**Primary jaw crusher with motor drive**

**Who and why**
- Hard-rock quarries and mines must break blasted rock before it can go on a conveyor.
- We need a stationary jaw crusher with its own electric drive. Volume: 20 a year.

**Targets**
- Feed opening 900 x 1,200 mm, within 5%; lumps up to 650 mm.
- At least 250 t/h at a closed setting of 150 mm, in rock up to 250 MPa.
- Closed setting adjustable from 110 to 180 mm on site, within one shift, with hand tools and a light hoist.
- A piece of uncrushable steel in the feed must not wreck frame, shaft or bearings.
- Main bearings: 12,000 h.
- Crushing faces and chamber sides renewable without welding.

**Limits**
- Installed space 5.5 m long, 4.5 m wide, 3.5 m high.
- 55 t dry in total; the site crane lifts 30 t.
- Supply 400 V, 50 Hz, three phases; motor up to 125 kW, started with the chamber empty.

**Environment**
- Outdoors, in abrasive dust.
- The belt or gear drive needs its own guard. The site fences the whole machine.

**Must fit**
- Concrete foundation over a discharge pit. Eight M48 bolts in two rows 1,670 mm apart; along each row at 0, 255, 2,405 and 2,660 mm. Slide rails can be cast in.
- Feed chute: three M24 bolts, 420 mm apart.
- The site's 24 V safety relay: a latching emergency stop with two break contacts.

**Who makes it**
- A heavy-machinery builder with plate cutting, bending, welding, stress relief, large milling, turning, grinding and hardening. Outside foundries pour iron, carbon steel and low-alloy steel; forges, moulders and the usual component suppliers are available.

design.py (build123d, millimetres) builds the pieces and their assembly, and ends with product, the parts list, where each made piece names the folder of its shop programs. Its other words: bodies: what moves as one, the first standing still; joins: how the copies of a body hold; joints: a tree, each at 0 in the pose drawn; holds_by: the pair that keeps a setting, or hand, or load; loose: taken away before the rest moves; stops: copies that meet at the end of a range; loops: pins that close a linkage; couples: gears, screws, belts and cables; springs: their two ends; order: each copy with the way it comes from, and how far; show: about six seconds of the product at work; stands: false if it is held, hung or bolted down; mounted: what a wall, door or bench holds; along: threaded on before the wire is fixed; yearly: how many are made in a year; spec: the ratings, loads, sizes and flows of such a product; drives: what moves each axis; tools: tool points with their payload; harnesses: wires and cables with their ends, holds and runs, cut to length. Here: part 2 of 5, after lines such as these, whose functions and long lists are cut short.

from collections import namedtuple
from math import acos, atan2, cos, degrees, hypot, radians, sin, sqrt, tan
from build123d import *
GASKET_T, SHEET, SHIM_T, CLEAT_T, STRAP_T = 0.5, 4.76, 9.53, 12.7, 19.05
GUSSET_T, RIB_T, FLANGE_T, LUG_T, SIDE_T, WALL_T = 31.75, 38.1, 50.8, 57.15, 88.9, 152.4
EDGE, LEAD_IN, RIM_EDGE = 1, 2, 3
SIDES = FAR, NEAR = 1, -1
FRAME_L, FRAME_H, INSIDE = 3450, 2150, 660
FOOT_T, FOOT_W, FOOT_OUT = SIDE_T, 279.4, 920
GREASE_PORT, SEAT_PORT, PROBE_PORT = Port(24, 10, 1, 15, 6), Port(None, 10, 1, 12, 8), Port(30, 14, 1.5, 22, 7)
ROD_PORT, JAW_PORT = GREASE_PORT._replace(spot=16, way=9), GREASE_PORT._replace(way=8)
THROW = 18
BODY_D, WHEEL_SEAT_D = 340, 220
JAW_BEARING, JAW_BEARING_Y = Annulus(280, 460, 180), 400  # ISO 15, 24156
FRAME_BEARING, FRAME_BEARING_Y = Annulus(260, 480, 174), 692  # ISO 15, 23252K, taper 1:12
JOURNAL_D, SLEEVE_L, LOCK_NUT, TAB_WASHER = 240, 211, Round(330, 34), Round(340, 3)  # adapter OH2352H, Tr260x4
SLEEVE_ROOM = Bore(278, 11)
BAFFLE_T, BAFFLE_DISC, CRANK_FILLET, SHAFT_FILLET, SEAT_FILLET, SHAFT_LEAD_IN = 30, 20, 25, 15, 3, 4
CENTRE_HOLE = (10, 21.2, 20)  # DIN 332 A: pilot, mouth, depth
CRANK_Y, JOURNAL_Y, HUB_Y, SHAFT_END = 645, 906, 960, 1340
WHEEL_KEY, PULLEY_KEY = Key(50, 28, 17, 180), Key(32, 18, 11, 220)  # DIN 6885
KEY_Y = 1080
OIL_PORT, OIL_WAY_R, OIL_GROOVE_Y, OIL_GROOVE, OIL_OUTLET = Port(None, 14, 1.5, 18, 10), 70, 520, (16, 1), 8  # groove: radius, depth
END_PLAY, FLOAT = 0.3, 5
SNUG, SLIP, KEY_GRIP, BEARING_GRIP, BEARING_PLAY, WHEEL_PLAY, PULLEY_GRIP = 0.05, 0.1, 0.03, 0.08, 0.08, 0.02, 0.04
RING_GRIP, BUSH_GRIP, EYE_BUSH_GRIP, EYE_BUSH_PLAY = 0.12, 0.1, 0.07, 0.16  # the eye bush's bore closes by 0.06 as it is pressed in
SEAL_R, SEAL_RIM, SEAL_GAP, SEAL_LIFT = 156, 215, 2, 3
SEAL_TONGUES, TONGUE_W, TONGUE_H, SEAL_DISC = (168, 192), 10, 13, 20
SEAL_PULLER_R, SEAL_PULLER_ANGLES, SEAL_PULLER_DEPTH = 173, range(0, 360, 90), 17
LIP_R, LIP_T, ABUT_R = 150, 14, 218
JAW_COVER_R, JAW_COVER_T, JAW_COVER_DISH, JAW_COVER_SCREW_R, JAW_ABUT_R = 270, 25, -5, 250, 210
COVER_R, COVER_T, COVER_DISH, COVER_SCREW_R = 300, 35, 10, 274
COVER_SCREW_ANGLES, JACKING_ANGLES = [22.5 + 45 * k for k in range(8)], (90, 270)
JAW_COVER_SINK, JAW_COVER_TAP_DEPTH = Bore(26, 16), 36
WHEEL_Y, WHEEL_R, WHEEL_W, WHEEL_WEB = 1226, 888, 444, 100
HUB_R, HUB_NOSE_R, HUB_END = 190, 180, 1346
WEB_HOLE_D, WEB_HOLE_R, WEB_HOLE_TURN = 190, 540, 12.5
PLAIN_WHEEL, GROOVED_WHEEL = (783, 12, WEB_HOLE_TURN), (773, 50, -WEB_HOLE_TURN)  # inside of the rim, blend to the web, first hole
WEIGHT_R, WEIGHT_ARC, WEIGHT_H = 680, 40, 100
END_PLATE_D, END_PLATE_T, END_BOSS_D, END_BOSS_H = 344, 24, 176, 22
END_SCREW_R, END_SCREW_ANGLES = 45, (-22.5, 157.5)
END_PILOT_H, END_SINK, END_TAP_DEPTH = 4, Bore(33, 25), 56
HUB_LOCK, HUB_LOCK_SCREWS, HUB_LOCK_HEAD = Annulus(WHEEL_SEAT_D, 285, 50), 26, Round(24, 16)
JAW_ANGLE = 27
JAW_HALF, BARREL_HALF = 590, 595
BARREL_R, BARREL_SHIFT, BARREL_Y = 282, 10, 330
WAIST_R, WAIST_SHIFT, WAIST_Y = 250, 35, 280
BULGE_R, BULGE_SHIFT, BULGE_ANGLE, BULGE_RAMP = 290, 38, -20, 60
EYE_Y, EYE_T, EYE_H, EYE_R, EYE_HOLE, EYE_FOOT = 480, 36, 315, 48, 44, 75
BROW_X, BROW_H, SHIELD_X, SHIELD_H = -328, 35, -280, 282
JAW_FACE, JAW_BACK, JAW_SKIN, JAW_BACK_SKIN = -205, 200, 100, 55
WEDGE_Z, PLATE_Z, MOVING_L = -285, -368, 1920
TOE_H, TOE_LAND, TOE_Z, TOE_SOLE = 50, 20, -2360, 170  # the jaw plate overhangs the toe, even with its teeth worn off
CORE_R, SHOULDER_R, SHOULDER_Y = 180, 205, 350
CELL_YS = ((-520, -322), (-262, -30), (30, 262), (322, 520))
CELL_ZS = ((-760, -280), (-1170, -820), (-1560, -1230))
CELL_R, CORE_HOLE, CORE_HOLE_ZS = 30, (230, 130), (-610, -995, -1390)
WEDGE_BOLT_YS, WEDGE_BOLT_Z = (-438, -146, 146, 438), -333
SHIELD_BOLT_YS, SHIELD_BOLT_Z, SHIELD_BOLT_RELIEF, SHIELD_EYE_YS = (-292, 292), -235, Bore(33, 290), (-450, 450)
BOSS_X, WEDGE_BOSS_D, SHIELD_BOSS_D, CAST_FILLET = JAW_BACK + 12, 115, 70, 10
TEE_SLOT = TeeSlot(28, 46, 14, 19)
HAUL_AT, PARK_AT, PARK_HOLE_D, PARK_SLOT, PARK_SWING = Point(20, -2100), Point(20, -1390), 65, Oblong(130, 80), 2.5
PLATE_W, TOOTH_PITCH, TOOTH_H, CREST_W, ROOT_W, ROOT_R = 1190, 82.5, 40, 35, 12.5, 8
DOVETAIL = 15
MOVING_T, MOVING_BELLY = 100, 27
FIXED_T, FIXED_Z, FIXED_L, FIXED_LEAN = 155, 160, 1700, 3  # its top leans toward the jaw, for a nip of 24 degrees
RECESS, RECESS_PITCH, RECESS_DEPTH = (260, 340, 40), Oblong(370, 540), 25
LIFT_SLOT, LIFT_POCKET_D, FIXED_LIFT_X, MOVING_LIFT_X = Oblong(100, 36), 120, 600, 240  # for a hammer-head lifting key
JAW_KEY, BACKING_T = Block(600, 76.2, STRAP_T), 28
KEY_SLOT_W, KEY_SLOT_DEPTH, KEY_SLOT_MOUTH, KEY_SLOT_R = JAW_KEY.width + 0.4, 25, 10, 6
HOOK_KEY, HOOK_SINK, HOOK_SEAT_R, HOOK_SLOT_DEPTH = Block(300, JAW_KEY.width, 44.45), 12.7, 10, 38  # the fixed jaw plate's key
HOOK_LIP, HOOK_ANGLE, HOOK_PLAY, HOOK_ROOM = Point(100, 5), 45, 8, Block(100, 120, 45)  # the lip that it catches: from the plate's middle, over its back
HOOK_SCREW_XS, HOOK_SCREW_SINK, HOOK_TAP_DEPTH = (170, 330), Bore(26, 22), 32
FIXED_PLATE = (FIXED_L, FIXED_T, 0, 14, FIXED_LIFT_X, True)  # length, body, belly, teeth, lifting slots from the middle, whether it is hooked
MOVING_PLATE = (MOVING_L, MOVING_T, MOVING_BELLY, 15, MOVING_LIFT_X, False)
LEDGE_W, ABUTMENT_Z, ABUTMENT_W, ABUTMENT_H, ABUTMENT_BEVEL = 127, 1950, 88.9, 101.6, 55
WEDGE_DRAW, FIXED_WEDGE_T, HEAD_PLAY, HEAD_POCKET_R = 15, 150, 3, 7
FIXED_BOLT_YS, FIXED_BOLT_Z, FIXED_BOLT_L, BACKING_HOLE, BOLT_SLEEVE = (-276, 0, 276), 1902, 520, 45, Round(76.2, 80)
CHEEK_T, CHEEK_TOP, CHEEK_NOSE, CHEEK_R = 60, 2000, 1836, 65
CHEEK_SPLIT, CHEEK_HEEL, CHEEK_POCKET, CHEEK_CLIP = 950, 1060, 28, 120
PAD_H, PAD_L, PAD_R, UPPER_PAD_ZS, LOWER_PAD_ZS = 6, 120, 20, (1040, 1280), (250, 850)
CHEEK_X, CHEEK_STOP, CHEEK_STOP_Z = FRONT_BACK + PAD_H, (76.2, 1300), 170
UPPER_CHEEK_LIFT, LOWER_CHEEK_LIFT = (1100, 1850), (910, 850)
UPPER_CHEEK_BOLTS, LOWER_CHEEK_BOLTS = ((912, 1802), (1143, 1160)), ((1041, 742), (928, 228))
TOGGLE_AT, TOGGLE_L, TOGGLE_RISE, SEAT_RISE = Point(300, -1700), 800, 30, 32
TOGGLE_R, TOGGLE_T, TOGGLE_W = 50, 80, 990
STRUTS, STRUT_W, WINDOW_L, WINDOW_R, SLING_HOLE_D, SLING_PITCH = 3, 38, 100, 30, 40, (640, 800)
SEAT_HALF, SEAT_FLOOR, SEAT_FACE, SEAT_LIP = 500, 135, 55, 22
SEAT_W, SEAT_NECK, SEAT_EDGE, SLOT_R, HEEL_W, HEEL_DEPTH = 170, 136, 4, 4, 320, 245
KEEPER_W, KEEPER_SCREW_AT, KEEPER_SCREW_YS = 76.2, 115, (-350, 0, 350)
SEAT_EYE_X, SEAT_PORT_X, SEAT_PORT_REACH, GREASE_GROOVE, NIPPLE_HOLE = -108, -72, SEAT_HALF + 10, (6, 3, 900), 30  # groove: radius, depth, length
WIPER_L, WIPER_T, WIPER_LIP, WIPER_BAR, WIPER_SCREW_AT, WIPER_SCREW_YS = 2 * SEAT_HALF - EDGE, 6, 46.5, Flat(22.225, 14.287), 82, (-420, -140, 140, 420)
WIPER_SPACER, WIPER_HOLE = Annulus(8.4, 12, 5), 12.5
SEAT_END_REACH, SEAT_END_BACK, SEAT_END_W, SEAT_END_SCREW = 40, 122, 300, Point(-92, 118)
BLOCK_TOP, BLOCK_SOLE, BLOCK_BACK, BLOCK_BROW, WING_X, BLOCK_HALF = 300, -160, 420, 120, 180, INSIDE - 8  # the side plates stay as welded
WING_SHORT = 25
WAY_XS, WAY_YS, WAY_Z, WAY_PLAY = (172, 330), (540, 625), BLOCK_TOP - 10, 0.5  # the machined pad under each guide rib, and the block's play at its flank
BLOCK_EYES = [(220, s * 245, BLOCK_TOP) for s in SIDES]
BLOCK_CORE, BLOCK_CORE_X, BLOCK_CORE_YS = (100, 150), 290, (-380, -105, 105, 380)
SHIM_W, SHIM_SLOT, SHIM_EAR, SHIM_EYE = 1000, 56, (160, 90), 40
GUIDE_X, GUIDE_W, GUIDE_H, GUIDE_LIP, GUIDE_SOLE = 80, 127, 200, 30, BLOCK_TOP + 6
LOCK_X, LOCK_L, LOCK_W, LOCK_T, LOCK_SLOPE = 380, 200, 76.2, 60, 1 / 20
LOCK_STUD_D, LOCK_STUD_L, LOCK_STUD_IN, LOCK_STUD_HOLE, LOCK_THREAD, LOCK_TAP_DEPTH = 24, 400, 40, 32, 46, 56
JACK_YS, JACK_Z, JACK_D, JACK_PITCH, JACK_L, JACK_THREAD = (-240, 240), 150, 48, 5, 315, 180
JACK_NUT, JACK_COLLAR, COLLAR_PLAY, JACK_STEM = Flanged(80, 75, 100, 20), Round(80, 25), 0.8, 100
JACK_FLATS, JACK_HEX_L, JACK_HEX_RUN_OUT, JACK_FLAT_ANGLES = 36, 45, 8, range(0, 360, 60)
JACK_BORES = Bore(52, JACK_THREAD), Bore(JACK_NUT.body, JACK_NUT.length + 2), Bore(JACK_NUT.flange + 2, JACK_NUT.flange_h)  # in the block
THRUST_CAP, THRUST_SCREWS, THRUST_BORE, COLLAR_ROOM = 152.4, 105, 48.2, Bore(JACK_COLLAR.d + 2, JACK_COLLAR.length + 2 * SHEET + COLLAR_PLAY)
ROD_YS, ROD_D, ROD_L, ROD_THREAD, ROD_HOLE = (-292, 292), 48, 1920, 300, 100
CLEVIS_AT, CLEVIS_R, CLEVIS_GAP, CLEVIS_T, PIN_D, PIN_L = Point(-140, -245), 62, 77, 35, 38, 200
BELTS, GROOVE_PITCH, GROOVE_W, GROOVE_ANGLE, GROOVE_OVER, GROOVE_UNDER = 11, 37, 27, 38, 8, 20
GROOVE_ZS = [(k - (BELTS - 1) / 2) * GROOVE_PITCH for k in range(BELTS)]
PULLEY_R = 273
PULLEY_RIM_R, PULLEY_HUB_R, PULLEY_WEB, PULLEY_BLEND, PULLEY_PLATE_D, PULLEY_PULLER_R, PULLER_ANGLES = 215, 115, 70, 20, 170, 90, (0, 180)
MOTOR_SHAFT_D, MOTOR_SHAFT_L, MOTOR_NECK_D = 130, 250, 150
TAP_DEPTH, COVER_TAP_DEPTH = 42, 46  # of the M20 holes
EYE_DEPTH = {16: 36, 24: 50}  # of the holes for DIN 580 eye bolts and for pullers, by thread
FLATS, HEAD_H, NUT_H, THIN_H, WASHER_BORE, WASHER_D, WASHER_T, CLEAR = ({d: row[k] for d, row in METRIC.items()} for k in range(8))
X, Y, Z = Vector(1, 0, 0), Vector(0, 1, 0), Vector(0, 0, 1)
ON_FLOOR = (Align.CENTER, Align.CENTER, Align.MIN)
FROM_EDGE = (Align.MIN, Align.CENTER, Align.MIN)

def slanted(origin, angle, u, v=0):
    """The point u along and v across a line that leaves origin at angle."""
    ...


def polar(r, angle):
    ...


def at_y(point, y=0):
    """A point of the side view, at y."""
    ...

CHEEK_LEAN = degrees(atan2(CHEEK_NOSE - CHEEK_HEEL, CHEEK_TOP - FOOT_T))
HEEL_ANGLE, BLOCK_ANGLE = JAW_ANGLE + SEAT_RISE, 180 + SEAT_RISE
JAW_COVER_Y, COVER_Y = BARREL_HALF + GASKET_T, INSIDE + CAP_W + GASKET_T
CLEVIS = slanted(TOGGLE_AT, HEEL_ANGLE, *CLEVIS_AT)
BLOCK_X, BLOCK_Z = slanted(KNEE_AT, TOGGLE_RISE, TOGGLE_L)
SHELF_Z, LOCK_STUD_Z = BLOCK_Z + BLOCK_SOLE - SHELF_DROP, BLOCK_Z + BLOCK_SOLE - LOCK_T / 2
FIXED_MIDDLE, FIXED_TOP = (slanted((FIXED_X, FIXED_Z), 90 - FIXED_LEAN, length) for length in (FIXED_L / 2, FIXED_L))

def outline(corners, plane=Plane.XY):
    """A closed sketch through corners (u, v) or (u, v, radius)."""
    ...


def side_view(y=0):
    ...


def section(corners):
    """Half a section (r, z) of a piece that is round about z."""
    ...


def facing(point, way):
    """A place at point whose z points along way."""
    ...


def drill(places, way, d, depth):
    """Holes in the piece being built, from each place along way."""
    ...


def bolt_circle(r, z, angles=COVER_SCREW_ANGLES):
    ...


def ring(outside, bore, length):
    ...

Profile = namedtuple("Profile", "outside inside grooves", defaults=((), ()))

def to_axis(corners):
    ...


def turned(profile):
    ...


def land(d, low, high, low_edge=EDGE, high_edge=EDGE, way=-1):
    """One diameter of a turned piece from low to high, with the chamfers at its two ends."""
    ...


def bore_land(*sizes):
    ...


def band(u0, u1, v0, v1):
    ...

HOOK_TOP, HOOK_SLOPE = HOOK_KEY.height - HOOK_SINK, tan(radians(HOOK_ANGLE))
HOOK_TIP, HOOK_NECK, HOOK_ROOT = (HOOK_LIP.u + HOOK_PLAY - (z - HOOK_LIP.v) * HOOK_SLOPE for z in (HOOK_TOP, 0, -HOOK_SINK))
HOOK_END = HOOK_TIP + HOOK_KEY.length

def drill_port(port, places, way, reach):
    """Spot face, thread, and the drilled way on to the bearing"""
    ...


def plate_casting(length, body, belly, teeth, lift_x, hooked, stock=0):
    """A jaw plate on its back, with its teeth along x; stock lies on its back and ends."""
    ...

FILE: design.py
def key_slots(length, hooked):
    """The key slot's section, and the stretches of x that it runs over; its flared mouth leads the plate onto its key and clears a key's welds"""
    half, depth, start = KEY_SLOT_W / 2, HOOK_SLOT_DEPTH if hooked else KEY_SLOT_DEPTH, HOOK_LIP.u + HOOK_ROOM.length / 2
    flank = [(half + 2 * KEY_SLOT_MOUTH, -KEY_SLOT_MOUTH), (half, KEY_SLOT_MOUTH), (half, depth, KEY_SLOT_R)]
    stretches = [(-length / 2, -start), (start, length / 2)] if hooked else [(-length / 2, length / 2)]
    return flank + [(-y, *rest) for y, *rest in flank[::-1]], stretches


def jaw_plate(length, body, belly, teeth, lift_x, hooked):
    """It can be turned end for end."""
    slot, stretches = key_slots(length, hooked)
    with BuildPart() as plate:
        add(plate_casting(length, body, belly, teeth, lift_x, hooked))
        for start, end in stretches:
            extrude(outline(slot, Plane.YZ.offset(start)), end - start, dir=X, mode=Mode.SUBTRACT)
    return plate.part


def make_jaw_key():  # it keeps the moving jaw plate from walking sideways, and is welded all round on the finished bed with fillets of 8
    with BuildPart() as key:
        Box(*JAW_KEY, align=ON_FLOOR)
    return key.part


def make_hook_key():
    """It keeps the fixed jaw plate from walking sideways, and from tipping off its bed while the wedge is out; lifted by 20, the plate comes free"""
    with BuildPart() as key:
        extrude(outline([(HOOK_ROOT, -HOOK_SINK), (HOOK_END, -HOOK_SINK), (HOOK_END, HOOK_TOP), (HOOK_TIP, HOOK_TOP)], side_view()), HOOK_KEY.width / 2, both=True)
        with Locations(*[(x, 0, HOOK_TOP) for x in HOOK_SCREW_XS]):
            CounterBoreHole(CLEAR[16] / 2, HOOK_SCREW_SINK.d / 2, HOOK_SCREW_SINK.depth)
    return key.part


def make_fixed_jaw_plate():
    return jaw_plate(*FIXED_PLATE)


def make_moving_jaw_plate():
    return jaw_plate(*MOVING_PLATE)


def cut_head_pockets(places, z, d, depth):
    """Square pockets under the face at z, which keep the bolts' heads from turning, and the bolts' holes."""
    with Locations(*[(*p, z) for p in places]):
        add(head_room(d, depth), mode=Mode.SUBTRACT)
        Hole(CLEAR[d] / 2)


def head_room(d, depth):
    with BuildPart() as room:
        with BuildSketch():
            RectangleRounded(FLATS[d] + HEAD_PLAY, FLATS[d] + HEAD_PLAY, HEAD_POCKET_R)
        extrude(amount=-depth)
    return room.part


def jaw_wedge(width, body, angle, bolt_at, bolt_ys):
    """x = 0 bears on the abutment, the slope on the jaw plate's dovetail; z = 0 is the land behind it."""
    slope = tan(radians(angle))
    corners = [(0, WEDGE_DRAW), (width + WEDGE_DRAW * slope, WEDGE_DRAW), (width + body * slope, body), (0, body)]
    with BuildPart() as wedge:
        extrude(outline(corners, side_view()), PLATE_W / 2, both=True)
        cut_head_pockets([(bolt_at, y) for y in bolt_ys], body, 36, HEAD_H[36])
    return wedge.part


FIXED_WEDGE = (ABUTMENT_Z - FIXED_TOP.v, FIXED_WEDGE_T, DOVETAIL + FIXED_LEAN, ABUTMENT_Z - FIXED_BOLT_Z, FIXED_BOLT_YS)
MOVING_WEDGE = (WEDGE_Z - PLATE_Z, MOVING_T, DOVETAIL, WEDGE_Z - WEDGE_BOLT_Z, WEDGE_BOLT_YS)


def make_fixed_wedge():
    return jaw_wedge(*FIXED_WEDGE)


def make_moving_wedge():
    return jaw_wedge(*MOVING_WEDGE)


BOLT_SLEEVE_PROFILE = Profile(land(BOLT_SLEEVE.d, 0, BOLT_SLEEVE.length), bore_land(WASHER_BORE[36], 0, BOLT_SLEEVE.length))


def make_bolt_sleeve():  # it lengthens a wedge bolt's stretch
    return turned(BOLT_SLEEVE_PROFILE)


def tee_slot(y):
    """The section of a T-slot for an M24 square head, open at z = 0."""
    throat, room, lip, room_h = TEE_SLOT
    half = [(throat / 2, -lip), (throat / 2, lip), (room / 2, lip), (room / 2, lip + room_h)]
    return [(y + u, v) for u, v in half] + [(y - u, v) for u, v in half[::-1]]


SHIELD_EYES = [(0, y, FLANGE_T / 2) for y in SHIELD_EYE_YS]


def make_barrel_shield():
    with BuildPart() as shield:
        Box(SHIELD_H, PLATE_W, FLANGE_T, align=FROM_EDGE)
        for y in SHIELD_BOLT_YS:  # in its back
            extrude(outline(tee_slot(y), Plane.YZ), SHIELD_H, dir=X, mode=Mode.SUBTRACT)
        drill(SHIELD_EYES, X, 16, EYE_DEPTH[16])
    return shield.part


def cheek_edge(z, off=0):
    """A point of the cheek plates' rear edge, or so far off it."""
    return slanted((CHEEK_HEEL + (z - FOOT_T) * tan(radians(CHEEK_LEAN)), z), -CHEEK_LEAN, off)


def make_cheek_stop():  # the cheek plates are driven down between this bar and the front wall, which spares their bolts the shear
    with BuildPart() as stop:
        Box(*CHEEK_STOP, FLANGE_T, align=(Align.MIN, Align.MIN, Align.CENTER))
    return stop.part


def cheek_outline(corners, pad_zs):
    """A cheek plate's corners, with the fitting pads on its rear and its front edge"""
    pad = both_ends([(PAD_H, PAD_L / 2), (0, PAD_L / 2 + 2 * PAD_H, PAD_R)])
    rear, front = ([(*slanted(at, angle, u, v), *r) for at in places for u, v, *r in pad]
                   for places, angle in (([cheek_edge(z) for z in pad_zs], -CHEEK_LEAN), ([(CHEEK_X, z) for z in pad_zs[::-1]], 180)))
    return corners[:2] + rear + corners[2:] + front


def handed(points, side):
    return [(side * u, *rest) for u, *rest in points]


def cheek_plate(corners, bolts, pad_zs, lift_at, side):
    """Its back lies on z = 0."""
    lift_at, *bolts = handed([lift_at, *bolts], side)
    with BuildPart() as plate:
        extrude(outline(handed(cheek_outline(corners, pad_zs), side)), CHEEK_T, dir=Z)
        cut_head_pockets(bolts, CHEEK_T, 30, CHEEK_POCKET)
        with BuildSketch(), Locations(lift_at):  # over its centre of mass; the lifting key turns in a pocket of its back
            SlotOverall(*LIFT_SLOT, rotation=90)
        extrude(amount=CHEEK_T, mode=Mode.SUBTRACT)
        drill([(*lift_at, 0)], Z, LIFT_POCKET_D, RECESS_DEPTH)
    return plate.part


UPPER_CHEEK = [(CHEEK_X, CHEEK_SPLIT + 2, 10), (*cheek_edge(CHEEK_SPLIT + 2), 10), (*cheek_edge(CHEEK_TOP), CHEEK_R),
               (CHEEK_X + CHEEK_CLIP, CHEEK_TOP, 10), (CHEEK_X, CHEEK_TOP - CHEEK_CLIP, 10)]  # the clipped corner passes the feed lip
LOWER_CHEEK = [(CHEEK_X, FOOT_T + 20, 10), (*cheek_edge(FOOT_T + 20), 10), (*cheek_edge(CHEEK_SPLIT - 2), 10), (CHEEK_X, CHEEK_SPLIT - 2, 10)]


def make_far_upper_cheek():
    return cheek_plate(UPPER_CHEEK, UPPER_CHEEK_BOLTS, UPPER_PAD_ZS, UPPER_CHEEK_LIFT, FAR)


def make_near_upper_cheek():
    return cheek_plate(UPPER_CHEEK, UPPER_CHEEK_BOLTS, UPPER_PAD_ZS, UPPER_CHEEK_LIFT, NEAR)


def make_far_lower_cheek():
    return cheek_plate(LOWER_CHEEK, LOWER_CHEEK_BOLTS, LOWER_PAD_ZS, LOWER_CHEEK_LIFT, FAR)


def make_near_lower_cheek():
    return cheek_plate(LOWER_CHEEK, LOWER_CHEEK_BOLTS, LOWER_PAD_ZS, LOWER_CHEEK_LIFT, NEAR)


# Swing jaw and shaft


def seat_face(origin, angle):
    """The face that takes a toggle seat, with the seat's slot, in the side view."""
    slot = SEAT_W / 2 + SLIP
    half = [(-SEAT_FACE, HEEL_W / 2), (-SEAT_FACE, slot), (-SEAT_FLOOR, slot, SLOT_R)]
    return [(*slanted(origin, angle, u, -v), *r) for u, v, *r in half] + [(*slanted(origin, angle, u, v), *r) for u, v, *r in half[::-1]]


def seat_screws(origin, angle):
    """The M20 holes of a toggle seat's keepers and end plates: places and way."""
    keepers = [at_y(slanted(origin, angle, -SEAT_FACE, s * KEEPER_SCREW_AT), y) for s in SIDES for y in KEEPER_SCREW_YS]
    ends = [slanted(origin, angle, SEAT_END_SCREW.u, s * SEAT_END_SCREW.v) for s in SIDES]
    return [(keepers, Vector(at_y(polar(-1, angle)))), *[([at_y(p, s * SEAT_HALF) for p in ends], Y * -s) for s in SIDES]]


def heel(u, v):
    """A point of the swing jaw, along and across its toggle seat."""
    return slanted(TOGGLE_AT, HEEL_ANGLE, u, v)


def jaw_cell(corners, y0, y1):
    """The room between two ribs."""
    with BuildPart() as cell:
        extrude(outline(corners, side_view(y0)), y1 - y0, dir=Y)
        fillet(cell.edges(), CELL_R)
    return cell.part


# The swing jaw's side view: the beds of shield, wedge and jaw plate, then toe, heel and back
PLATE_FOOT_Z, CELL_X, HEEL_TOP, HEEL_FOOT = PLATE_Z - MOVING_L, JAW_FACE + JAW_SKIN, heel(-SEAT_FACE, HEEL_W / 2), heel(-HEEL_DEPTH, -HEEL_W / 2)
JAW_BED = [(BROW_X, 0), (SHIELD_X, 0), (SHIELD_X, WEDGE_Z), (JAW_FACE, WEDGE_Z, CAST_FILLET), (JAW_FACE, PLATE_FOOT_Z),
           (JAW_FACE - TOE_H, PLATE_FOOT_Z + TOE_H * tan(radians(DOVETAIL)))]
JAW_SEAT = seat_face(TOGGLE_AT, HEEL_ANGLE)
JAW_CORNERS = [(BROW_X, BROW_H), *JAW_BED, (JAW_FACE - TOE_H, JAW_BED[-1][1] - TOE_LAND, CELL_R), (JAW_FACE, TOE_Z, CELL_R), (*slanted((JAW_FACE, TOE_Z), JAW_ANGLE, TOE_SOLE), 100),
               (*HEEL_FOOT, CELL_R), *JAW_SEAT, (JAW_BACK, HEEL_TOP.v + (JAW_BACK - HEEL_TOP.u) * tan(radians(HEEL_ANGLE))), (JAW_BACK, BROW_H)]
FOOT_CELL = [(CELL_X, TOE_Z - 2 * HEEL_W), heel(-HEEL_DEPTH, -HEEL_W), (CELL_X, HEEL_FOOT.v + (HEEL_FOOT.u - CELL_X) / tan(radians(HEEL_ANGLE)))]
HEEL_RELIEF = [heel(-SEAT_FLOOR - 10, -HEEL_W), heel(SEAT_FLOOR, -HEEL_W), heel(SEAT_FLOOR, HEEL_W / 2), (*heel(-SEAT_FLOOR - 10, HEEL_W / 2), CELL_R)]
JAW_EYE = polar(EYE_H, 90 + JAW_ANGLE)
JAW_BORES = ((2 * SHOULDER_R, BARREL_HALF - SHOULDER_Y), (JAW_BEARING.outside + BEARING_PLAY, BARREL_HALF - JAW_BEARING_Y))  # baffle room and G7 seat of bearing 24156, with their depths
CLEVIS_YS = [y + s * (CLEVIS_GAP + CLEVIS_T) / 2 for y in ROD_YS for s in SIDES]
BULGE_AT, JAW_NIPPLE_R = polar(BULGE_SHIFT, BULGE_ANGLE), BULGE_R + BULGE_SHIFT
JAW_PORTS = [at_y(polar(JAW_NIPPLE_R, BULGE_ANGLE), s * (JAW_BEARING_Y + JAW_BEARING.width / 2)) for s in SIDES]  # through the thickest wall, away from the load
JAW_PORT_WAY, JAW_PORT_REACH = Vector(at_y(polar(-1, BULGE_ANGLE))), JAW_NIPPLE_R - JAW_BEARING.outside / 2 + 10


def jaw_casting(corners=JAW_CORNERS, stock=0):
    """The swing jaw before it is drilled; stock lies on the barrel's ends and bores, the bosses, and the sides of heel and clevises."""
    end = BARREL_HALF + stock
    stations = [(WAIST_Y, WAIST_SHIFT, WAIST_R), (BARREL_Y, BARREL_SHIFT, BARREL_R), (end, BARREL_SHIFT, BARREL_R)]
    stations = [(-y, shift, r) for y, shift, r in stations[::-1]] + stations
    rooms = [band(CELL_X, JAW_BACK - JAW_BACK_SKIN, *zs) for zs in CELL_ZS] + [FOOT_CELL]
    bulge = turned(Profile(land(2 * BULGE_R, BARREL_Y, end, BULGE_RAMP, 0)))
    with BuildPart() as jaw:
        for y, shift, r in stations:  # the barrel
            with BuildSketch(side_view(y)), Locations((-shift, 0)):
                Circle(r)
        loft(ruled=True)
        with Locations((SHIELD_X - stock, 0, 0)):  # the flat under the barrel shield
            Box(FLANGE_T, 2 * INSIDE, SHIELD_H, align=(Align.MAX, Align.CENTER, Align.MAX), mode=Mode.SUBTRACT)
        extrude(outline(corners, side_view()), JAW_HALF, both=True)
        with BuildSketch(Plane.YZ.offset(JAW_BACK)):  # bolt bosses
            for ys, z, d in ((WEDGE_BOLT_YS, WEDGE_BOLT_Z, WEDGE_BOSS_D), (SHIELD_BOLT_YS, SHIELD_BOLT_Z, SHIELD_BOSS_D)):
                with Locations(*[(y, z) for y in ys]):
                    Circle(d / 2)
        extrude(amount=BOSS_X + stock - JAW_BACK)
        fillet(jaw.edges(Select.LAST).filter_by(GeomType.CIRCLE).group_by(Axis.X)[0], CAST_FILLET)
        with Locations(*[facing(at_y(BULGE_AT), Y * s) for s in SIDES]):  # the barrel's back is thickened over the bearings
            add(bulge)
        with BuildSketch(*[side_view(s * EYE_Y) for s in SIDES]):  # lifting eyes
            add(lug_sketch(JAW_EYE, 90 + JAW_ANGLE, EYE_R, EYE_FOOT, EYE_R + 10))
            with Locations(JAW_EYE):
                Circle(EYE_HOLE / 2, mode=Mode.SUBTRACT)
        extrude(amount=EYE_T / 2, both=True)
        add([jaw_cell(room, *ys) for ys in CELL_YS for room in rooms], mode=Mode.SUBTRACT)  # twin walls and ribbed foot
        with BuildSketch(Plane.YZ.offset(JAW_BACK)):
            with Locations(*[(sum(ys) / 2, z) for ys in CELL_YS for z in CORE_HOLE_ZS]):
                SlotOverall(*CORE_HOLE, rotation=90)
        extrude(amount=-JAW_BACK_SKIN - CELL_R, mode=Mode.SUBTRACT)
        for s in SIDES:  # to haul the jaw forward by slings
            drill([at_y(HAUL_AT, s * JAW_HALF)], Y * -s, PARK_HOLE_D, JAW_HALF - SEAT_HALF)
        with BuildSketch(side_view()), Locations(PARK_AT):  # through all ribs; it takes the parking bar wherever the eccentric has come to rest
            SlotOverall(*PARK_SLOT, rotation=90)
        extrude(amount=JAW_HALF, both=True, mode=Mode.SUBTRACT)
        for s in SIDES:  # room for the toggle seat's end plates
            extrude(outline(HEEL_RELIEF, side_view(s * (SEAT_HALF + stock))), JAW_HALF, dir=Y * s, mode=Mode.SUBTRACT)
        with BuildSketch(*[side_view(y) for y in CLEVIS_YS]):  # clevises
            add(lug_sketch(CLEVIS, HEEL_ANGLE - 90, CLEVIS_R, CLEVIS_R + 18, -CLEVIS_AT.v - HEEL_W / 2 + 5))
        extrude(amount=CLEVIS_T / 2 + stock, both=True)
        drill([(0, -end, 0)], Y, 2 * CORE_R, 2 * end)
        for s in SIDES:
            for d, depth in JAW_BORES:
                drill([(0, s * end, 0)], Y * -s, d - 2 * stock, depth)
    return jaw.part


def make_swing_jaw():
    with BuildPart() as jaw:
        add(jaw_casting())
        for places, way in seat_screws(TOGGLE_AT, HEEL_ANGLE):
            drill(places, way, 20, TAP_DEPTH)
        drill([at_y(CLEVIS, -JAW_HALF)], Y, PIN_D, 2 * JAW_HALF)
        for s in SIDES:
            drill([at_y(polar(JAW_COVER_SCREW_R, a), s * BARREL_HALF) for a in COVER_SCREW_ANGLES], Y * -s, 16, JAW_COVER_TAP_DEPTH)
        drill_port(JAW_PORT, JAW_PORTS, JAW_PORT_WAY, JAW_PORT_REACH)
        drill([(BOSS_X, y, WEDGE_BOLT_Z) for y in WEDGE_BOLT_YS], -X, CLEAR[36], BOSS_X - JAW_FACE)
        drill([(BOSS_X, y, SHIELD_BOLT_Z) for y in SHIELD_BOLT_YS], -X, CLEAR[24], BOSS_X - SHIELD_X)
        drill([(SHIELD_X, y, SHIELD_BOLT_Z) for y in SHIELD_BOLT_YS], X, *SHIELD_BOLT_RELIEF)
    return jaw.part


def lug_sketch(centre, angle, r, foot, drop):
    """A round-nosed lug that points along angle; its foot lies drop behind the centre, and reaches foot to each side."""
    touch = degrees(atan2(foot, -drop) - acos(r / hypot(foot, drop)))
    left, right = (slanted(centre, angle + s * touch, r) for s in SIDES)
    with BuildSketch() as sketch:
        with BuildLine():
            Polyline(left, slanted(centre, angle, -drop, foot), slanted(centre, angle, -drop, -foot), right)
            ThreePointArc(right, slanted(centre, angle, r), left)
        make_face()
    return sketch.sketch


def key_seat(key, shaft_d, z):
    """The sketch of a P9 keyway's floor, on the +y side of a shaft along z."""
    width, height, depth, length = key
    with BuildSketch(Plane((0, shaft_d / 2 - depth, z), x_dir=Z, z_dir=Y)) as sketch:
        SlotOverall(length + SLIP, width - KEY_GRIP)
    return sketch.sketch


def both_ends(half):
    return [(r, -z, *radius) for r, z, *radius in half[::-1]] + half


# The shaft's outlines about the eccentric's axis and about its own
CRANK_D, CRANK_SHOULDER = JAW_BEARING.bore + BEARING_GRIP, JAW_BEARING_Y - BAFFLE_T
CRANK_HALF = [(BODY_D / 2, CRANK_SHOULDER - EDGE), (BODY_D / 2 - EDGE, CRANK_SHOULDER), (CRANK_D / 2, CRANK_SHOULDER, CRANK_FILLET),
              (CRANK_D / 2, CRANK_Y - SHAFT_LEAD_IN), (CRANK_D / 2 - EDGE, CRANK_Y), (CRANK_D / 2 - EDGE, SHAFT_END)]
JOURNAL_HALF = [(BODY_D / 2 + 2 * THROW, CRANK_Y), (JOURNAL_D / 2, CRANK_Y, SHAFT_FILLET), (JOURNAL_D / 2, JOURNAL_Y - SHAFT_LEAD_IN), (JOURNAL_D / 2 - EDGE, JOURNAL_Y),
                ((WHEEL_SEAT_D - WHEEL_PLAY) / 2, JOURNAL_Y, SEAT_FILLET), *land(WHEEL_SEAT_D - WHEEL_PLAY, JOURNAL_Y, SHAFT_END, 0, SHAFT_LEAD_IN)[1:]]


def end_screws(side):
    return bolt_circle(END_SCREW_R, side * SHAFT_END, [side * a for a in END_SCREW_ANGLES])


def centre_hole(side):
    pilot, mouth, depth = CENTRE_HOLE
    cone = (mouth - pilot) / 2 / tan(radians(30))
    return [(r, side * (SHAFT_END - deep)) for r, deep in ((mouth / 2, 0), (pilot / 2, cone), (pilot / 2, depth))]


# Oil pumped in at a shaft end floats the jaw bearing off its seat; it comes out on the throw's side, which crushing does not stretch
OIL_OUTLETS, OIL_OUTLET_L = [(0, THROW + CRANK_D / 2, s * OIL_GROOVE_Y) for s in SIDES], THROW + CRANK_D / 2 - OIL_WAY_R
OIL_WAY_L = SHAFT_END - OIL_GROOVE_Y + OIL_PORT.way


def make_eccentric_shaft():  # of quenched and tempered bar; its axis is z, and the throw points to +y
    groove_r, groove_depth = OIL_GROOVE
    with BuildPart() as shaft:
        with BuildSketch(side_view(THROW)):
            add(outline(to_axis(both_ends(CRANK_HALF))))
            with Locations(*[(CRANK_D / 2 - groove_depth + groove_r, s * OIL_GROOVE_Y) for s in SIDES]):
                Circle(groove_r, mode=Mode.SUBTRACT)
        revolve(axis=Axis((0, THROW, 0), Z))
        revolve(section(to_axis(both_ends(JOURNAL_HALF))), Axis.Z, mode=Mode.INTERSECT)
        for s in SIDES:
            revolve(section(to_axis(centre_hole(s))), Axis.Z, mode=Mode.SUBTRACT)
            extrude(key_seat(WHEEL_KEY, WHEEL_SEAT_D, s * KEY_Y), WHEEL_KEY.height, dir=Y, mode=Mode.SUBTRACT)
            drill(end_screws(s), Z * -s, 20, END_TAP_DEPTH)
            drill_port(OIL_PORT, [(0, OIL_WAY_R, s * SHAFT_END)], Z * -s, OIL_WAY_L)
        drill(OIL_OUTLETS, -Y, OIL_OUTLET, OIL_OUTLET_L)
    return shaft.part


BAFFLE_PROFILE = Profile(land(2 * (SHOULDER_R - SEAL_GAP), 0, BAFFLE_DISC) + land(2 * SEAL_R, BAFFLE_DISC, BAFFLE_T, 0),
                         bore_land(JAW_BEARING.bore + 2 * SLIP, 0, BAFFLE_T, CRANK_FILLET, 0))


def make_grease_baffle():
    return turned(BAFFLE_PROFILE)


def cover_profile(r, thickness, seat_d, spigot, abut_r, dish):
    """z = 0 lies on the gasket; the spigot reaches to the bearing's outer ring, and the outer face has the labyrinth's grooves."""
    return Profile(land(seat_d - SLIP, spigot, 0, LEAD_IN, 0) + land(2 * r, 0, thickness, EDGE, RIM_EDGE),
                   bore_land(2 * abut_r, spigot, dish, EDGE, 0) + bore_land(2 * (SEAL_R + SEAL_GAP), dish, thickness),
                   [band(t - SEAL_GAP, t + TONGUE_W + SEAL_GAP, thickness - TONGUE_H, thickness + EDGE) for t in SEAL_TONGUES])


JAW_BEARING_END, FRAME_BEARING_END = JAW_BEARING_Y + JAW_BEARING.width, FRAME_BEARING_Y + FRAME_BEARING.width
JAW_COVER_PROFILE = cover_profile(JAW_COVER_R, JAW_COVER_T, JAW_BEARING.outside, JAW_BEARING_END + END_PLAY - JAW_COVER_Y, JAW_ABUT_R, JAW_COVER_DISH)
COVER_PROFILE = cover_profile(COVER_R, COVER_T, FRAME_BEARING.outside, FRAME_BEARING_END + FLOAT - COVER_Y, ABUT_R, COVER_DISH)


def make_jaw_cover():
    with BuildPart() as cover:
        add(turned(JAW_COVER_PROFILE))
        with Locations(*bolt_circle(JAW_COVER_SCREW_R, JAW_COVER_T)):
            CounterBoreHole(CLEAR[16] / 2, JAW_COVER_SINK.d / 2, JAW_COVER_SINK.depth)
        drill(bolt_circle(JAW_COVER_SCREW_R, 0, JACKING_ANGLES), Z, 16, JAW_COVER_T)  # M16, to jack it off and to lift it
    return cover.part

def make_bearing_cover():
    with BuildPart() as cover:
        add(turned(COVER_PROFILE))
        with Locations(*bolt_circle(COVER_SCREW_R, 0)):
            Hole(CLEAR[20] / 2)
        drill(bolt_circle(COVER_SCREW_R, 0, JACKING_ANGLES), Z, 16, COVER_T)  # M16, to jack it off and to lift it
    return cover.part


def gasket(r, seat_d, screw_r, screw):
    """Oiled paper; its thickness sets the bearing's end play."""
    with BuildPart() as piece:
        add(ring(2 * (r - EDGE), seat_d + EDGE / 2, GASKET_T))
        with Locations(*bolt_circle(screw_r, 0)):
            Hole(CLEAR[screw] / 2)
    return piece.part


def make_jaw_cover_gasket():
    return gasket(JAW_COVER_R, JAW_BEARING.outside, JAW_COVER_SCREW_R, 16)


def make_bearing_cover_gasket():
    return gasket(COVER_R, FRAME_BEARING.outside, COVER_SCREW_R, 20)


def make_locating_ring():  # open, to drop over the shaft; one on each side fixes the drive side's bearing, and the other bearing floats
    with BuildPart() as piece:
        add(ring(FRAME_BEARING.outside - 1, 2 * ABUT_R, SHEET))
        Box(2 * (SEAL_R + SEAL_GAP), FRAME_BEARING.outside, SHEET, align=(Align.CENTER, Align.MAX, Align.MIN), mode=Mode.SUBTRACT)
    return piece.part


def labyrinth_profile(bore, length, cover_face):
    """A sleeve with a disc whose tongues run in a cover's grooves."""
    disc = cover_face + SEAL_LIFT
    tips, back = disc - TONGUE_H, disc + SEAL_DISC
    walls = [SEAL_R, *[t + TONGUE_W for t in SEAL_TONGUES]]
    return Profile(land(2 * SEAL_R, 0, tips, EDGE, 0) + land(2 * walls[-1], tips, disc, 0, 0) + land(2 * SEAL_RIM, disc, back) + land(2 * SEAL_R, back, length, 0),
                   bore_land(bore, 0, length, SEAT_FILLET),
                   [band(wall, tongue, tips - EDGE, disc) for wall, tongue in zip(walls, SEAL_TONGUES)])


def spacer_profile(length, disc, back):
    """The adapter sleeve is driven back into its recess to free the bearing."""
    floor = length - SLEEVE_ROOM.depth
    return Profile(land(2 * (LIP_R - SEAL_GAP), 0, disc, EDGE, 0) + land(2 * (ABUT_R - SEAL_GAP), disc, back) + land(2 * SEAL_R, back, length, 0),
                   bore_land(JOURNAL_D - RING_GRIP, 0, floor, SHAFT_FILLET) + bore_land(SLEEVE_ROOM.d, floor, length, 0))


JAW_LABYRINTH_PROFILE = labyrinth_profile(CRANK_D - RING_GRIP, CRANK_Y - JAW_BEARING_END, JAW_COVER_Y + JAW_COVER_T - JAW_BEARING_END)
OUTER_LABYRINTH_PROFILE = labyrinth_profile(WHEEL_SEAT_D, HUB_Y - JOURNAL_Y, COVER_Y + COVER_T - JOURNAL_Y)
INNER_LABYRINTH_PROFILE = spacer_profile(FRAME_BEARING_Y - CRANK_Y, INSIDE + LIP_T + SEAL_LIFT - CRANK_Y, FRAME_BEARING_Y - FLOAT - CRANK_Y)
SEAL_PULLERS = bolt_circle(SEAL_PULLER_R, JAW_COVER_Y + JAW_COVER_T + SEAL_LIFT + SEAL_DISC - JAW_BEARING_END, SEAL_PULLER_ANGLES)


def make_jaw_labyrinth():
    with BuildPart() as labyrinth:
        add(turned(JAW_LABYRINTH_PROFILE))
        drill(SEAL_PULLERS, -Z, 12, SEAL_PULLER_DEPTH)  # M12, for a puller
    return labyrinth.part


def make_outer_labyrinth():
    return turned(OUTER_LABYRINTH_PROFILE)


def make_inner_labyrinth():  # a spacer whose disc runs behind the housing's lip
    return turned(INNER_LABYRINTH_PROFILE)


# Flywheels and pulley


def groove_half(rise):
    """Half the width of a belt groove, rise above its datum line."""
    return GROOVE_W / 2 + rise * tan(radians(GROOVE_ANGLE / 2))


def belt_grooves(r):
    """The sections of the grooves in a rim of radius r."""
    top, floor, root = groove_half(GROOVE_OVER + EDGE), groove_half(-GROOVE_UNDER), r - GROOVE_OVER - GROOVE_UNDER
    return [[(r + EDGE, z - top), (root, z - floor), (root, z + floor), (r + EDGE, z + top)] for z in GROOVE_ZS]


def cut_belt_grooves(r):
    revolve([section(groove).face() for groove in belt_grooves(r)], Axis.Z, mode=Mode.SUBTRACT)


def keyway(key, bore):
    """The section of a hub's keyway to DIN 6885, on its +y side."""
    width, height, depth, length = key
    return band(-width / 2, width / 2, bore / 4, bore / 2 + height - depth + 0.4)


def wheel_casting(rim_r, blend, hole_turn, stock=0):
    """z = 0 is the middle of the web, and +z points outward; stock lies on the rim's tread and sides, and on the hub's bore and ends."""
    bore, tread, web, half = WHEEL_SEAT_D / 2 - stock, WHEEL_R + stock, WHEEL_WEB / 2, WHEEL_W / 2 + stock
    inner, outer, room, floor = HUB_Y - WHEEL_Y - stock, HUB_END - WHEEL_Y + stock, HUB_LOCK.outside / 2 - stock, stock - HUB_LOCK.width / 2
    corners = [(bore, inner), (HUB_R, inner), (HUB_R, -web, blend), (rim_r, -web, blend), (rim_r, -half), (tread, -half),
               (tread, half), (rim_r, half), (rim_r, web, blend), (HUB_NOSE_R, web, blend), (HUB_NOSE_R, outer), (room, outer), (room, floor), (bore, floor)]
    weight = [(WEIGHT_R, 0), (rim_r + blend, 0), (rim_r + blend, web + WEIGHT_H), (WEIGHT_R, web + WEIGHT_H, CAST_FILLET)]
    weight_end = Plane((0, 0, 0), x_dir=polar(1, -90 - WEIGHT_ARC / 2), z_dir=polar(1, -180 - WEIGHT_ARC / 2))
    with BuildPart() as wheel:
        revolve(section(corners), Axis.Z)
        revolve(outline(weight, weight_end), Axis.Z, WEIGHT_ARC)  # the counterweight, opposite the throw
        with PolarLocations(WEB_HOLE_R, 8, hole_turn):
            Hole(WEB_HOLE_D / 2)
    return wheel.part


WHEEL_PROFILE = Profile(  # the locking assembly lies in the plane of the web, which takes its pressure
    land(2 * WHEEL_R, -WHEEL_W / 2, WHEEL_W / 2, LEAD_IN, LEAD_IN),
    bore_land(WHEEL_SEAT_D, HUB_Y - WHEEL_Y, -HUB_LOCK.width / 2, SHAFT_LEAD_IN) + bore_land(HUB_LOCK.outside, -HUB_LOCK.width / 2, HUB_END - WHEEL_Y, 0))
PULLEY_HUB_Z = WHEEL_W / 2 - MOTOR_SHAFT_L - 2
PULLEY_PROFILE = Profile(land(2 * PULLEY_R, -WHEEL_W / 2, WHEEL_W / 2, LEAD_IN, LEAD_IN), bore_land(MOTOR_SHAFT_D, PULLEY_HUB_Z, WHEEL_W / 2, EDGE, LEAD_IN))
PULLEY_PULLERS = bolt_circle(PULLEY_PULLER_R, PULLEY_HUB_Z, PULLER_ANGLES)


def finish_wheel(wheel, profile, key, bore):
    """The rim's chamfers, and the H7 bore with its keyway."""
    chamfer(wheel.edges().filter_by(GeomType.CIRCLE).group_by(SortBy.RADIUS)[-1], LEAD_IN)
    revolve(section(to_axis(profile.inside)), Axis.Z, mode=Mode.SUBTRACT)
    extrude(outline(keyway(key, bore)), WHEEL_W, both=True, mode=Mode.SUBTRACT)


def make_flywheel():
    with BuildPart() as wheel:
        add(wheel_casting(*PLAIN_WHEEL))
        finish_wheel(wheel, WHEEL_PROFILE, WHEEL_KEY, WHEEL_SEAT_D)
    return wheel.part


def make_grooved_flywheel():
    with BuildPart() as wheel:
        add(wheel_casting(*GROOVED_WHEEL))
        finish_wheel(wheel, WHEEL_PROFILE, WHEEL_KEY, WHEEL_SEAT_D)
        cut_belt_grooves(WHEEL_R)
    return wheel.part


END_PLATE_H = END_PLATE_T + END_BOSS_H
END_PLATE_PROFILE = Profile(land(HUB_LOCK.outside - 2 * SLIP, -END_PILOT_H, 0, EDGE, 0) + land(END_PLATE_D, 0, END_PLATE_T) + land(END_BOSS_D, END_PLATE_T, END_PLATE_H, 0))


def make_shaft_end_plate():
    with BuildPart() as plate:
        add(turned(END_PLATE_PROFILE))
        with Locations(*bolt_circle(END_SCREW_R, END_PLATE_H, END_SCREW_ANGLES)):
            CounterBoreHole(CLEAR[20] / 2, END_SINK.d / 2, END_SINK.depth)
    return plate.part


def pulley_casting(stock=0):
    """+z points to the motor; stock lies as on the flywheels."""
    bore, tread, half, nose = MOTOR_SHAFT_D / 2 - stock, PULLEY_R + stock, WHEEL_W / 2 + stock, PULLEY_HUB_Z - stock
    corners = [(bore, nose), (PULLEY_HUB_R, nose), (PULLEY_HUB_R, 0, PULLEY_BLEND), (PULLEY_RIM_R, 0, PULLEY_BLEND), (PULLEY_RIM_R, -half), (tread, -half),
               (tread, half), (PULLEY_RIM_R, half), (PULLEY_RIM_R, PULLEY_WEB, PULLEY_BLEND), (PULLEY_HUB_R, PULLEY_WEB, PULLEY_BLEND), (PULLEY_HUB_R, half), (bore, half)]
    with BuildPart() as pulley:
        revolve(section(corners), Axis.Z)
    return pulley.part


def make_motor_pulley():
    with BuildPart() as pulley:
        add(pulley_casting())
        finish_wheel(pulley, PULLEY_PROFILE, PULLEY_KEY, MOTOR_SHAFT_D)
        drill(PULLEY_PULLERS, Z, 16, EYE_DEPTH[16])  # M16, for a puller
        cut_belt_grooves(PULLEY_R)
    return pulley.part


def make_pulley_end_plate():
    return ring(PULLEY_PLATE_D, CLEAR[24], STRAP_T)


# Toggle, setting gear and tension rods


def toggle_windows(stock=0):
    """The row of openings across the toggle's middle, between which its breaking struts stand; the outer two are notches."""
    pitch = TOGGLE_W / STRUTS
    along, across = WINDOW_L / 2 - stock, (pitch - STRUT_W) / 2 - stock
    return [[(TOGGLE_L / 2 + x, k * pitch - TOGGLE_W / 2 + y, WINDOW_R - stock) for x, y in band(-along, along, -across, across)] for k in range(STRUTS + 1)]


def toggle_casting(stock=0):
    """Stock lies on its round ends, on its sides and in its windows."""
    with BuildPart() as toggle:
        with BuildSketch(side_view()):
            Rectangle(TOGGLE_L, TOGGLE_T, align=(Align.MIN, Align.CENTER))
            with Locations((0, 0), (TOGGLE_L, 0)):
                Circle(TOGGLE_R - SLIP + stock)
        extrude(amount=TOGGLE_W / 2 + stock, both=True)
        for window in toggle_windows(stock):
            extrude(outline(window), TOGGLE_T, both=True, mode=Mode.SUBTRACT)
        with Locations((TOGGLE_L / 2, 0)), GridLocations(*SLING_PITCH, 2, 2):
            Hole(SLING_HOLE_D / 2)
    return toggle.part


def make_toggle_plate():
    """The overload fuse: its struts carry the working thrust, and shear off when iron gets between the jaws"""
    return toggle_casting()


SEAT_FLANK = [(-SEAT_FLOOR, SEAT_W / 2 - SEAT_EDGE), (SEAT_EDGE - SEAT_FLOOR, SEAT_W / 2), (-SEAT_FACE, SEAT_W / 2), (-SEAT_FACE, SEAT_NECK / 2, LEAD_IN), (-SEAT_LIP, SEAT_NECK / 2)]
SEAT_PORT_AT, SEAT_FEED, SEAT_FEED_L = (SEAT_PORT_X, FAR * SEAT_HALF, 0), (-TOGGLE_R, 0, 0), SEAT_PORT.way - SEAT_PORT_X - TOGGLE_R
WIPER_SCREWS = [(WIPER_SCREW_AT, y) for y in WIPER_SCREW_YS]


def make_toggle_seat():  # its origin is the toggle end's axis, and +x points to the toggle
    groove_r, groove_depth, groove_l = GREASE_GROOVE
    with BuildPart() as groove:
        Cylinder(groove_r, groove_l - 2 * groove_r, rotation=(90, 0, 0))
        with Locations(*[(0, s * (groove_l / 2 - groove_r)) for s in SIDES]):
            Sphere(groove_r, rotation=(90, 0, 0))
    with BuildPart() as seat:
        with BuildSketch(side_view()):
            add(outline(both_ends(SEAT_FLANK)))
            Circle(TOGGLE_R, mode=Mode.SUBTRACT)
        extrude(amount=SEAT_HALF, both=True)
        with Locations((groove_r - groove_depth - TOGGLE_R, 0)):  # the grease groove is fed at its middle, and ends blind under the toggle
            add(groove.part, mode=Mode.SUBTRACT)
        for s in SIDES:
            drill([(SEAT_EYE_X, s * SEAT_HALF, 0)], Y * -s, 16, EYE_DEPTH[16])
        drill_port(SEAT_PORT, [SEAT_PORT_AT], -Y, SEAT_PORT_REACH)
        drill([SEAT_FEED], -X, SEAT_PORT.way, SEAT_FEED_L)
    return seat.part


def make_seat_keeper():  # x = 0 is the seat's middle
    with BuildPart() as keeper:
        with Locations((SEAT_NECK / 2 + RIM_EDGE, 0)):
            Box(KEEPER_W, 2 * SEAT_HALF - 100, STRAP_T, align=FROM_EDGE)
        with Locations(*[(KEEPER_SCREW_AT, y) for y in KEEPER_SCREW_YS]):
            Hole(CLEAR[20] / 2)
        with Locations(*WIPER_SCREWS):
            Hole(8 / 2)
    return keeper.part


def wiper_strip(start, thickness, hole):
    with BuildPart() as strip:
        with Locations((start, 0)):
            Box(WIPER_SCREW_AT + WIPER_BAR.width / 2 - start, WIPER_L, thickness, align=FROM_EDGE)
        with Locations(*WIPER_SCREWS):
            Hole(hole / 2)
    return strip.part


def make_seat_wiper():  # its lip presses on the toggle's round end, and covers the seat from end plate to end plate; spacers in its holes limit its squeeze
    return wiper_strip(WIPER_LIP, WIPER_T, WIPER_HOLE)


def make_wiper_bar():  # two of them clamp a wiper on a seat keeper
    return wiper_strip(WIPER_SCREW_AT - WIPER_BAR.width / 2, WIPER_BAR.thickness, CLEAR[8])


def make_seat_end_plate():  # it keeps seat and toggle from walking sideways, and leaves the toggle room for any offset of jaw and block
    with BuildPart() as plate:
        with BuildSketch():
            with Locations(((SEAT_END_REACH - SEAT_END_BACK) / 2, 0)):
                RectangleRounded(SEAT_END_REACH + SEAT_END_BACK, SEAT_END_W, 25)
        extrude(amount=STRAP_T)
        with Locations(*[(SEAT_END_SCREW.u, s * SEAT_END_SCREW.v) for s in SIDES]):
            Hole(CLEAR[20] / 2)
        with Locations((SEAT_PORT_X, 0)):
            Hole(NIPPLE_HOLE / 2)
    return plate.part


# The adjusting block's side view, about the toggle's rear axis: sole, back and top, then the seat's face
BLOCK_TOE = ((SEAT_FACE - BLOCK_SOLE * sin(radians(SEAT_RISE))) / cos(radians(SEAT_RISE)), BLOCK_SOLE)
BLOCK_WAYS = [BLOCK_TOE, (BLOCK_BACK, BLOCK_SOLE), (BLOCK_BACK, BLOCK_TOP), (BLOCK_BROW, BLOCK_TOP)]
BLOCK_SEAT = seat_face((0, 0), BLOCK_ANGLE)[:-1]
WING_REBATES = [band(s * (WAY_YS[0] - WAY_PLAY), s * INSIDE, WAY_Z, GUIDE_SOLE) for s in SIDES]  # the guide ribs' pads run in them


def block_casting(corners=BLOCK_WAYS + BLOCK_SEAT, stock=0):
    """The block before it is drilled; stock lies on its sides and wings."""
    wings = band(WING_X - stock, BLOCK_BACK - WING_SHORT, BLOCK_SOLE - stock, BLOCK_TOP + stock)  # they clear the rear wall's welds when no shim is in
    with BuildPart() as block:
        extrude(outline(corners, side_view()), SEAT_HALF + stock, both=True)
        extrude(outline(wings, side_view()), BLOCK_HALF + stock, both=True)
        with BuildSketch():
            with Locations(*[(BLOCK_CORE_X, y) for y in BLOCK_CORE_YS]):
                RectangleRounded(*BLOCK_CORE, CELL_R)
        extrude(amount=2 * BLOCK_TOP, both=True, mode=Mode.SUBTRACT)
    return block.part


def make_adjusting_block():
    with BuildPart() as block:
        add(block_casting())
        for places, way in seat_screws((0, 0), BLOCK_ANGLE):
            drill(places, way, 20, TAP_DEPTH)
        for d, depth in JACK_BORES:
            drill([(BLOCK_BACK, y, JACK_Z) for y in JACK_YS], -X, d, depth)
        drill(BLOCK_EYES, -Z, 24, EYE_DEPTH[24])
        for rebate in WING_REBATES:
            extrude(outline(rebate, Plane.YZ), BLOCK_BACK, dir=X, mode=Mode.SUBTRACT)
    return block.part


def make_shim():  # it stands on the ledge, astride the jack screws
    height, (ear_w, ear_h) = BLOCK_Z + BLOCK_TOP - SHELF_Z, SHIM_EAR
    half = [(SHIM_W / 2, 0, 10), (SHIM_W / 2, height, 10), (ear_w / 2, height, 10), (ear_w / 2, height + ear_h, 30)]
    with BuildPart() as shim:
        with BuildSketch():
            add(outline(half + [(-u, v, r) for u, v, r in half[::-1]]))
            with Locations(*[(y, 0) for y in JACK_YS]):
                SlotCenterToCenter(2 * (BLOCK_Z + JACK_Z - SHELF_Z), SHIM_SLOT, rotation=90, mode=Mode.SUBTRACT)
            with Locations((0, height + ear_h / 2)):
                Circle(SHIM_EYE / 2, mode=Mode.SUBTRACT)
        extrude(amount=SHIM_T)
    return shim.part


def make_locking_wedge():  # it lies slope down under a wing, and holds the block up against the guide rib; no crushing load passes through it
    with BuildPart() as wedge:
        extrude(outline([(-LOCK_L, 0), (0, 0), (0, LOCK_T), (-LOCK_L, LOCK_T + LOCK_L * LOCK_SLOPE)], side_view()), LOCK_W / 2, both=True)
        drill([(0, 0, LOCK_T / 2)], -X, LOCK_STUD_D, LOCK_TAP_DEPTH)
    return wedge.part


JACK_PROFILE = Profile(land(JACK_D, -JACK_L, 0, RIM_EDGE, 0) + land(JACK_COLLAR.d, 0, JACK_COLLAR.length) + land(JACK_D, JACK_COLLAR.length, JACK_STEM, 0, LEAD_IN))


def make_jack_screw():  # M48 with a thrust collar, and a hexagon for the socket that also turns the locking nuts
    shoulder = JACK_STEM - JACK_HEX_L
    flat = [(JACK_FLATS / 2, JACK_STEM), (JACK_FLATS / 2, shoulder, JACK_HEX_RUN_OUT), (JACK_D, shoulder), (JACK_D, JACK_STEM)]
    with BuildPart() as screw:
        add(turned(JACK_PROFILE))
        for turn in JACK_FLAT_ANGLES:
            extrude(outline(flat, Plane.XZ.rotated((0, 0, turn))), JACK_D, both=True, mode=Mode.SUBTRACT)
    return screw.part


def make_thrust_washer():  # one lies on each side of a jack screw's collar
    return ring(JACK_COLLAR.d, JACK_D + EDGE / 2, SHEET)


THRUST_PORT, THRUST_PORT_REACH = (0, THRUST_CAP / 2, COLLAR_ROOM.depth / 2), (THRUST_CAP - COLLAR_ROOM.d) / 2 + 5


def make_thrust_cap():  # it holds a jack screw's collar against the rear wall
    with BuildPart() as cap:
        Box(THRUST_CAP, THRUST_CAP, FLANGE_T, align=ON_FLOOR)
        Hole(THRUST_BORE / 2)
        drill([(0, 0, 0)], Z, *COLLAR_ROOM)
        with GridLocations(THRUST_SCREWS, THRUST_SCREWS, 2, 2):
            Hole(CLEAR[20] / 2)
        drill_port(GREASE_PORT, [THRUST_PORT], -Y, THRUST_PORT_REACH)
    return cap.part


def flanged_profile(body, length, flange, flange_h):
    return Profile(land(flange, 0, flange_h) + land(body + BUSH_GRIP, flange_h, length, 0, LEAD_IN), bore_land(JACK_D, 0, length))


JACK_NUT_PROFILE = flanged_profile(*JACK_NUT)


def make_jack_nut():  # M48, pressed into the adjusting block
    return turned(JACK_NUT_PROFILE)


ROD_PROFILE = Profile(land(ROD_D, -ROD_L, 0, RIM_EDGE, RIM_EDGE))


def make_tension_rod():  # M48 at both ends
    return turned(ROD_PROFILE)
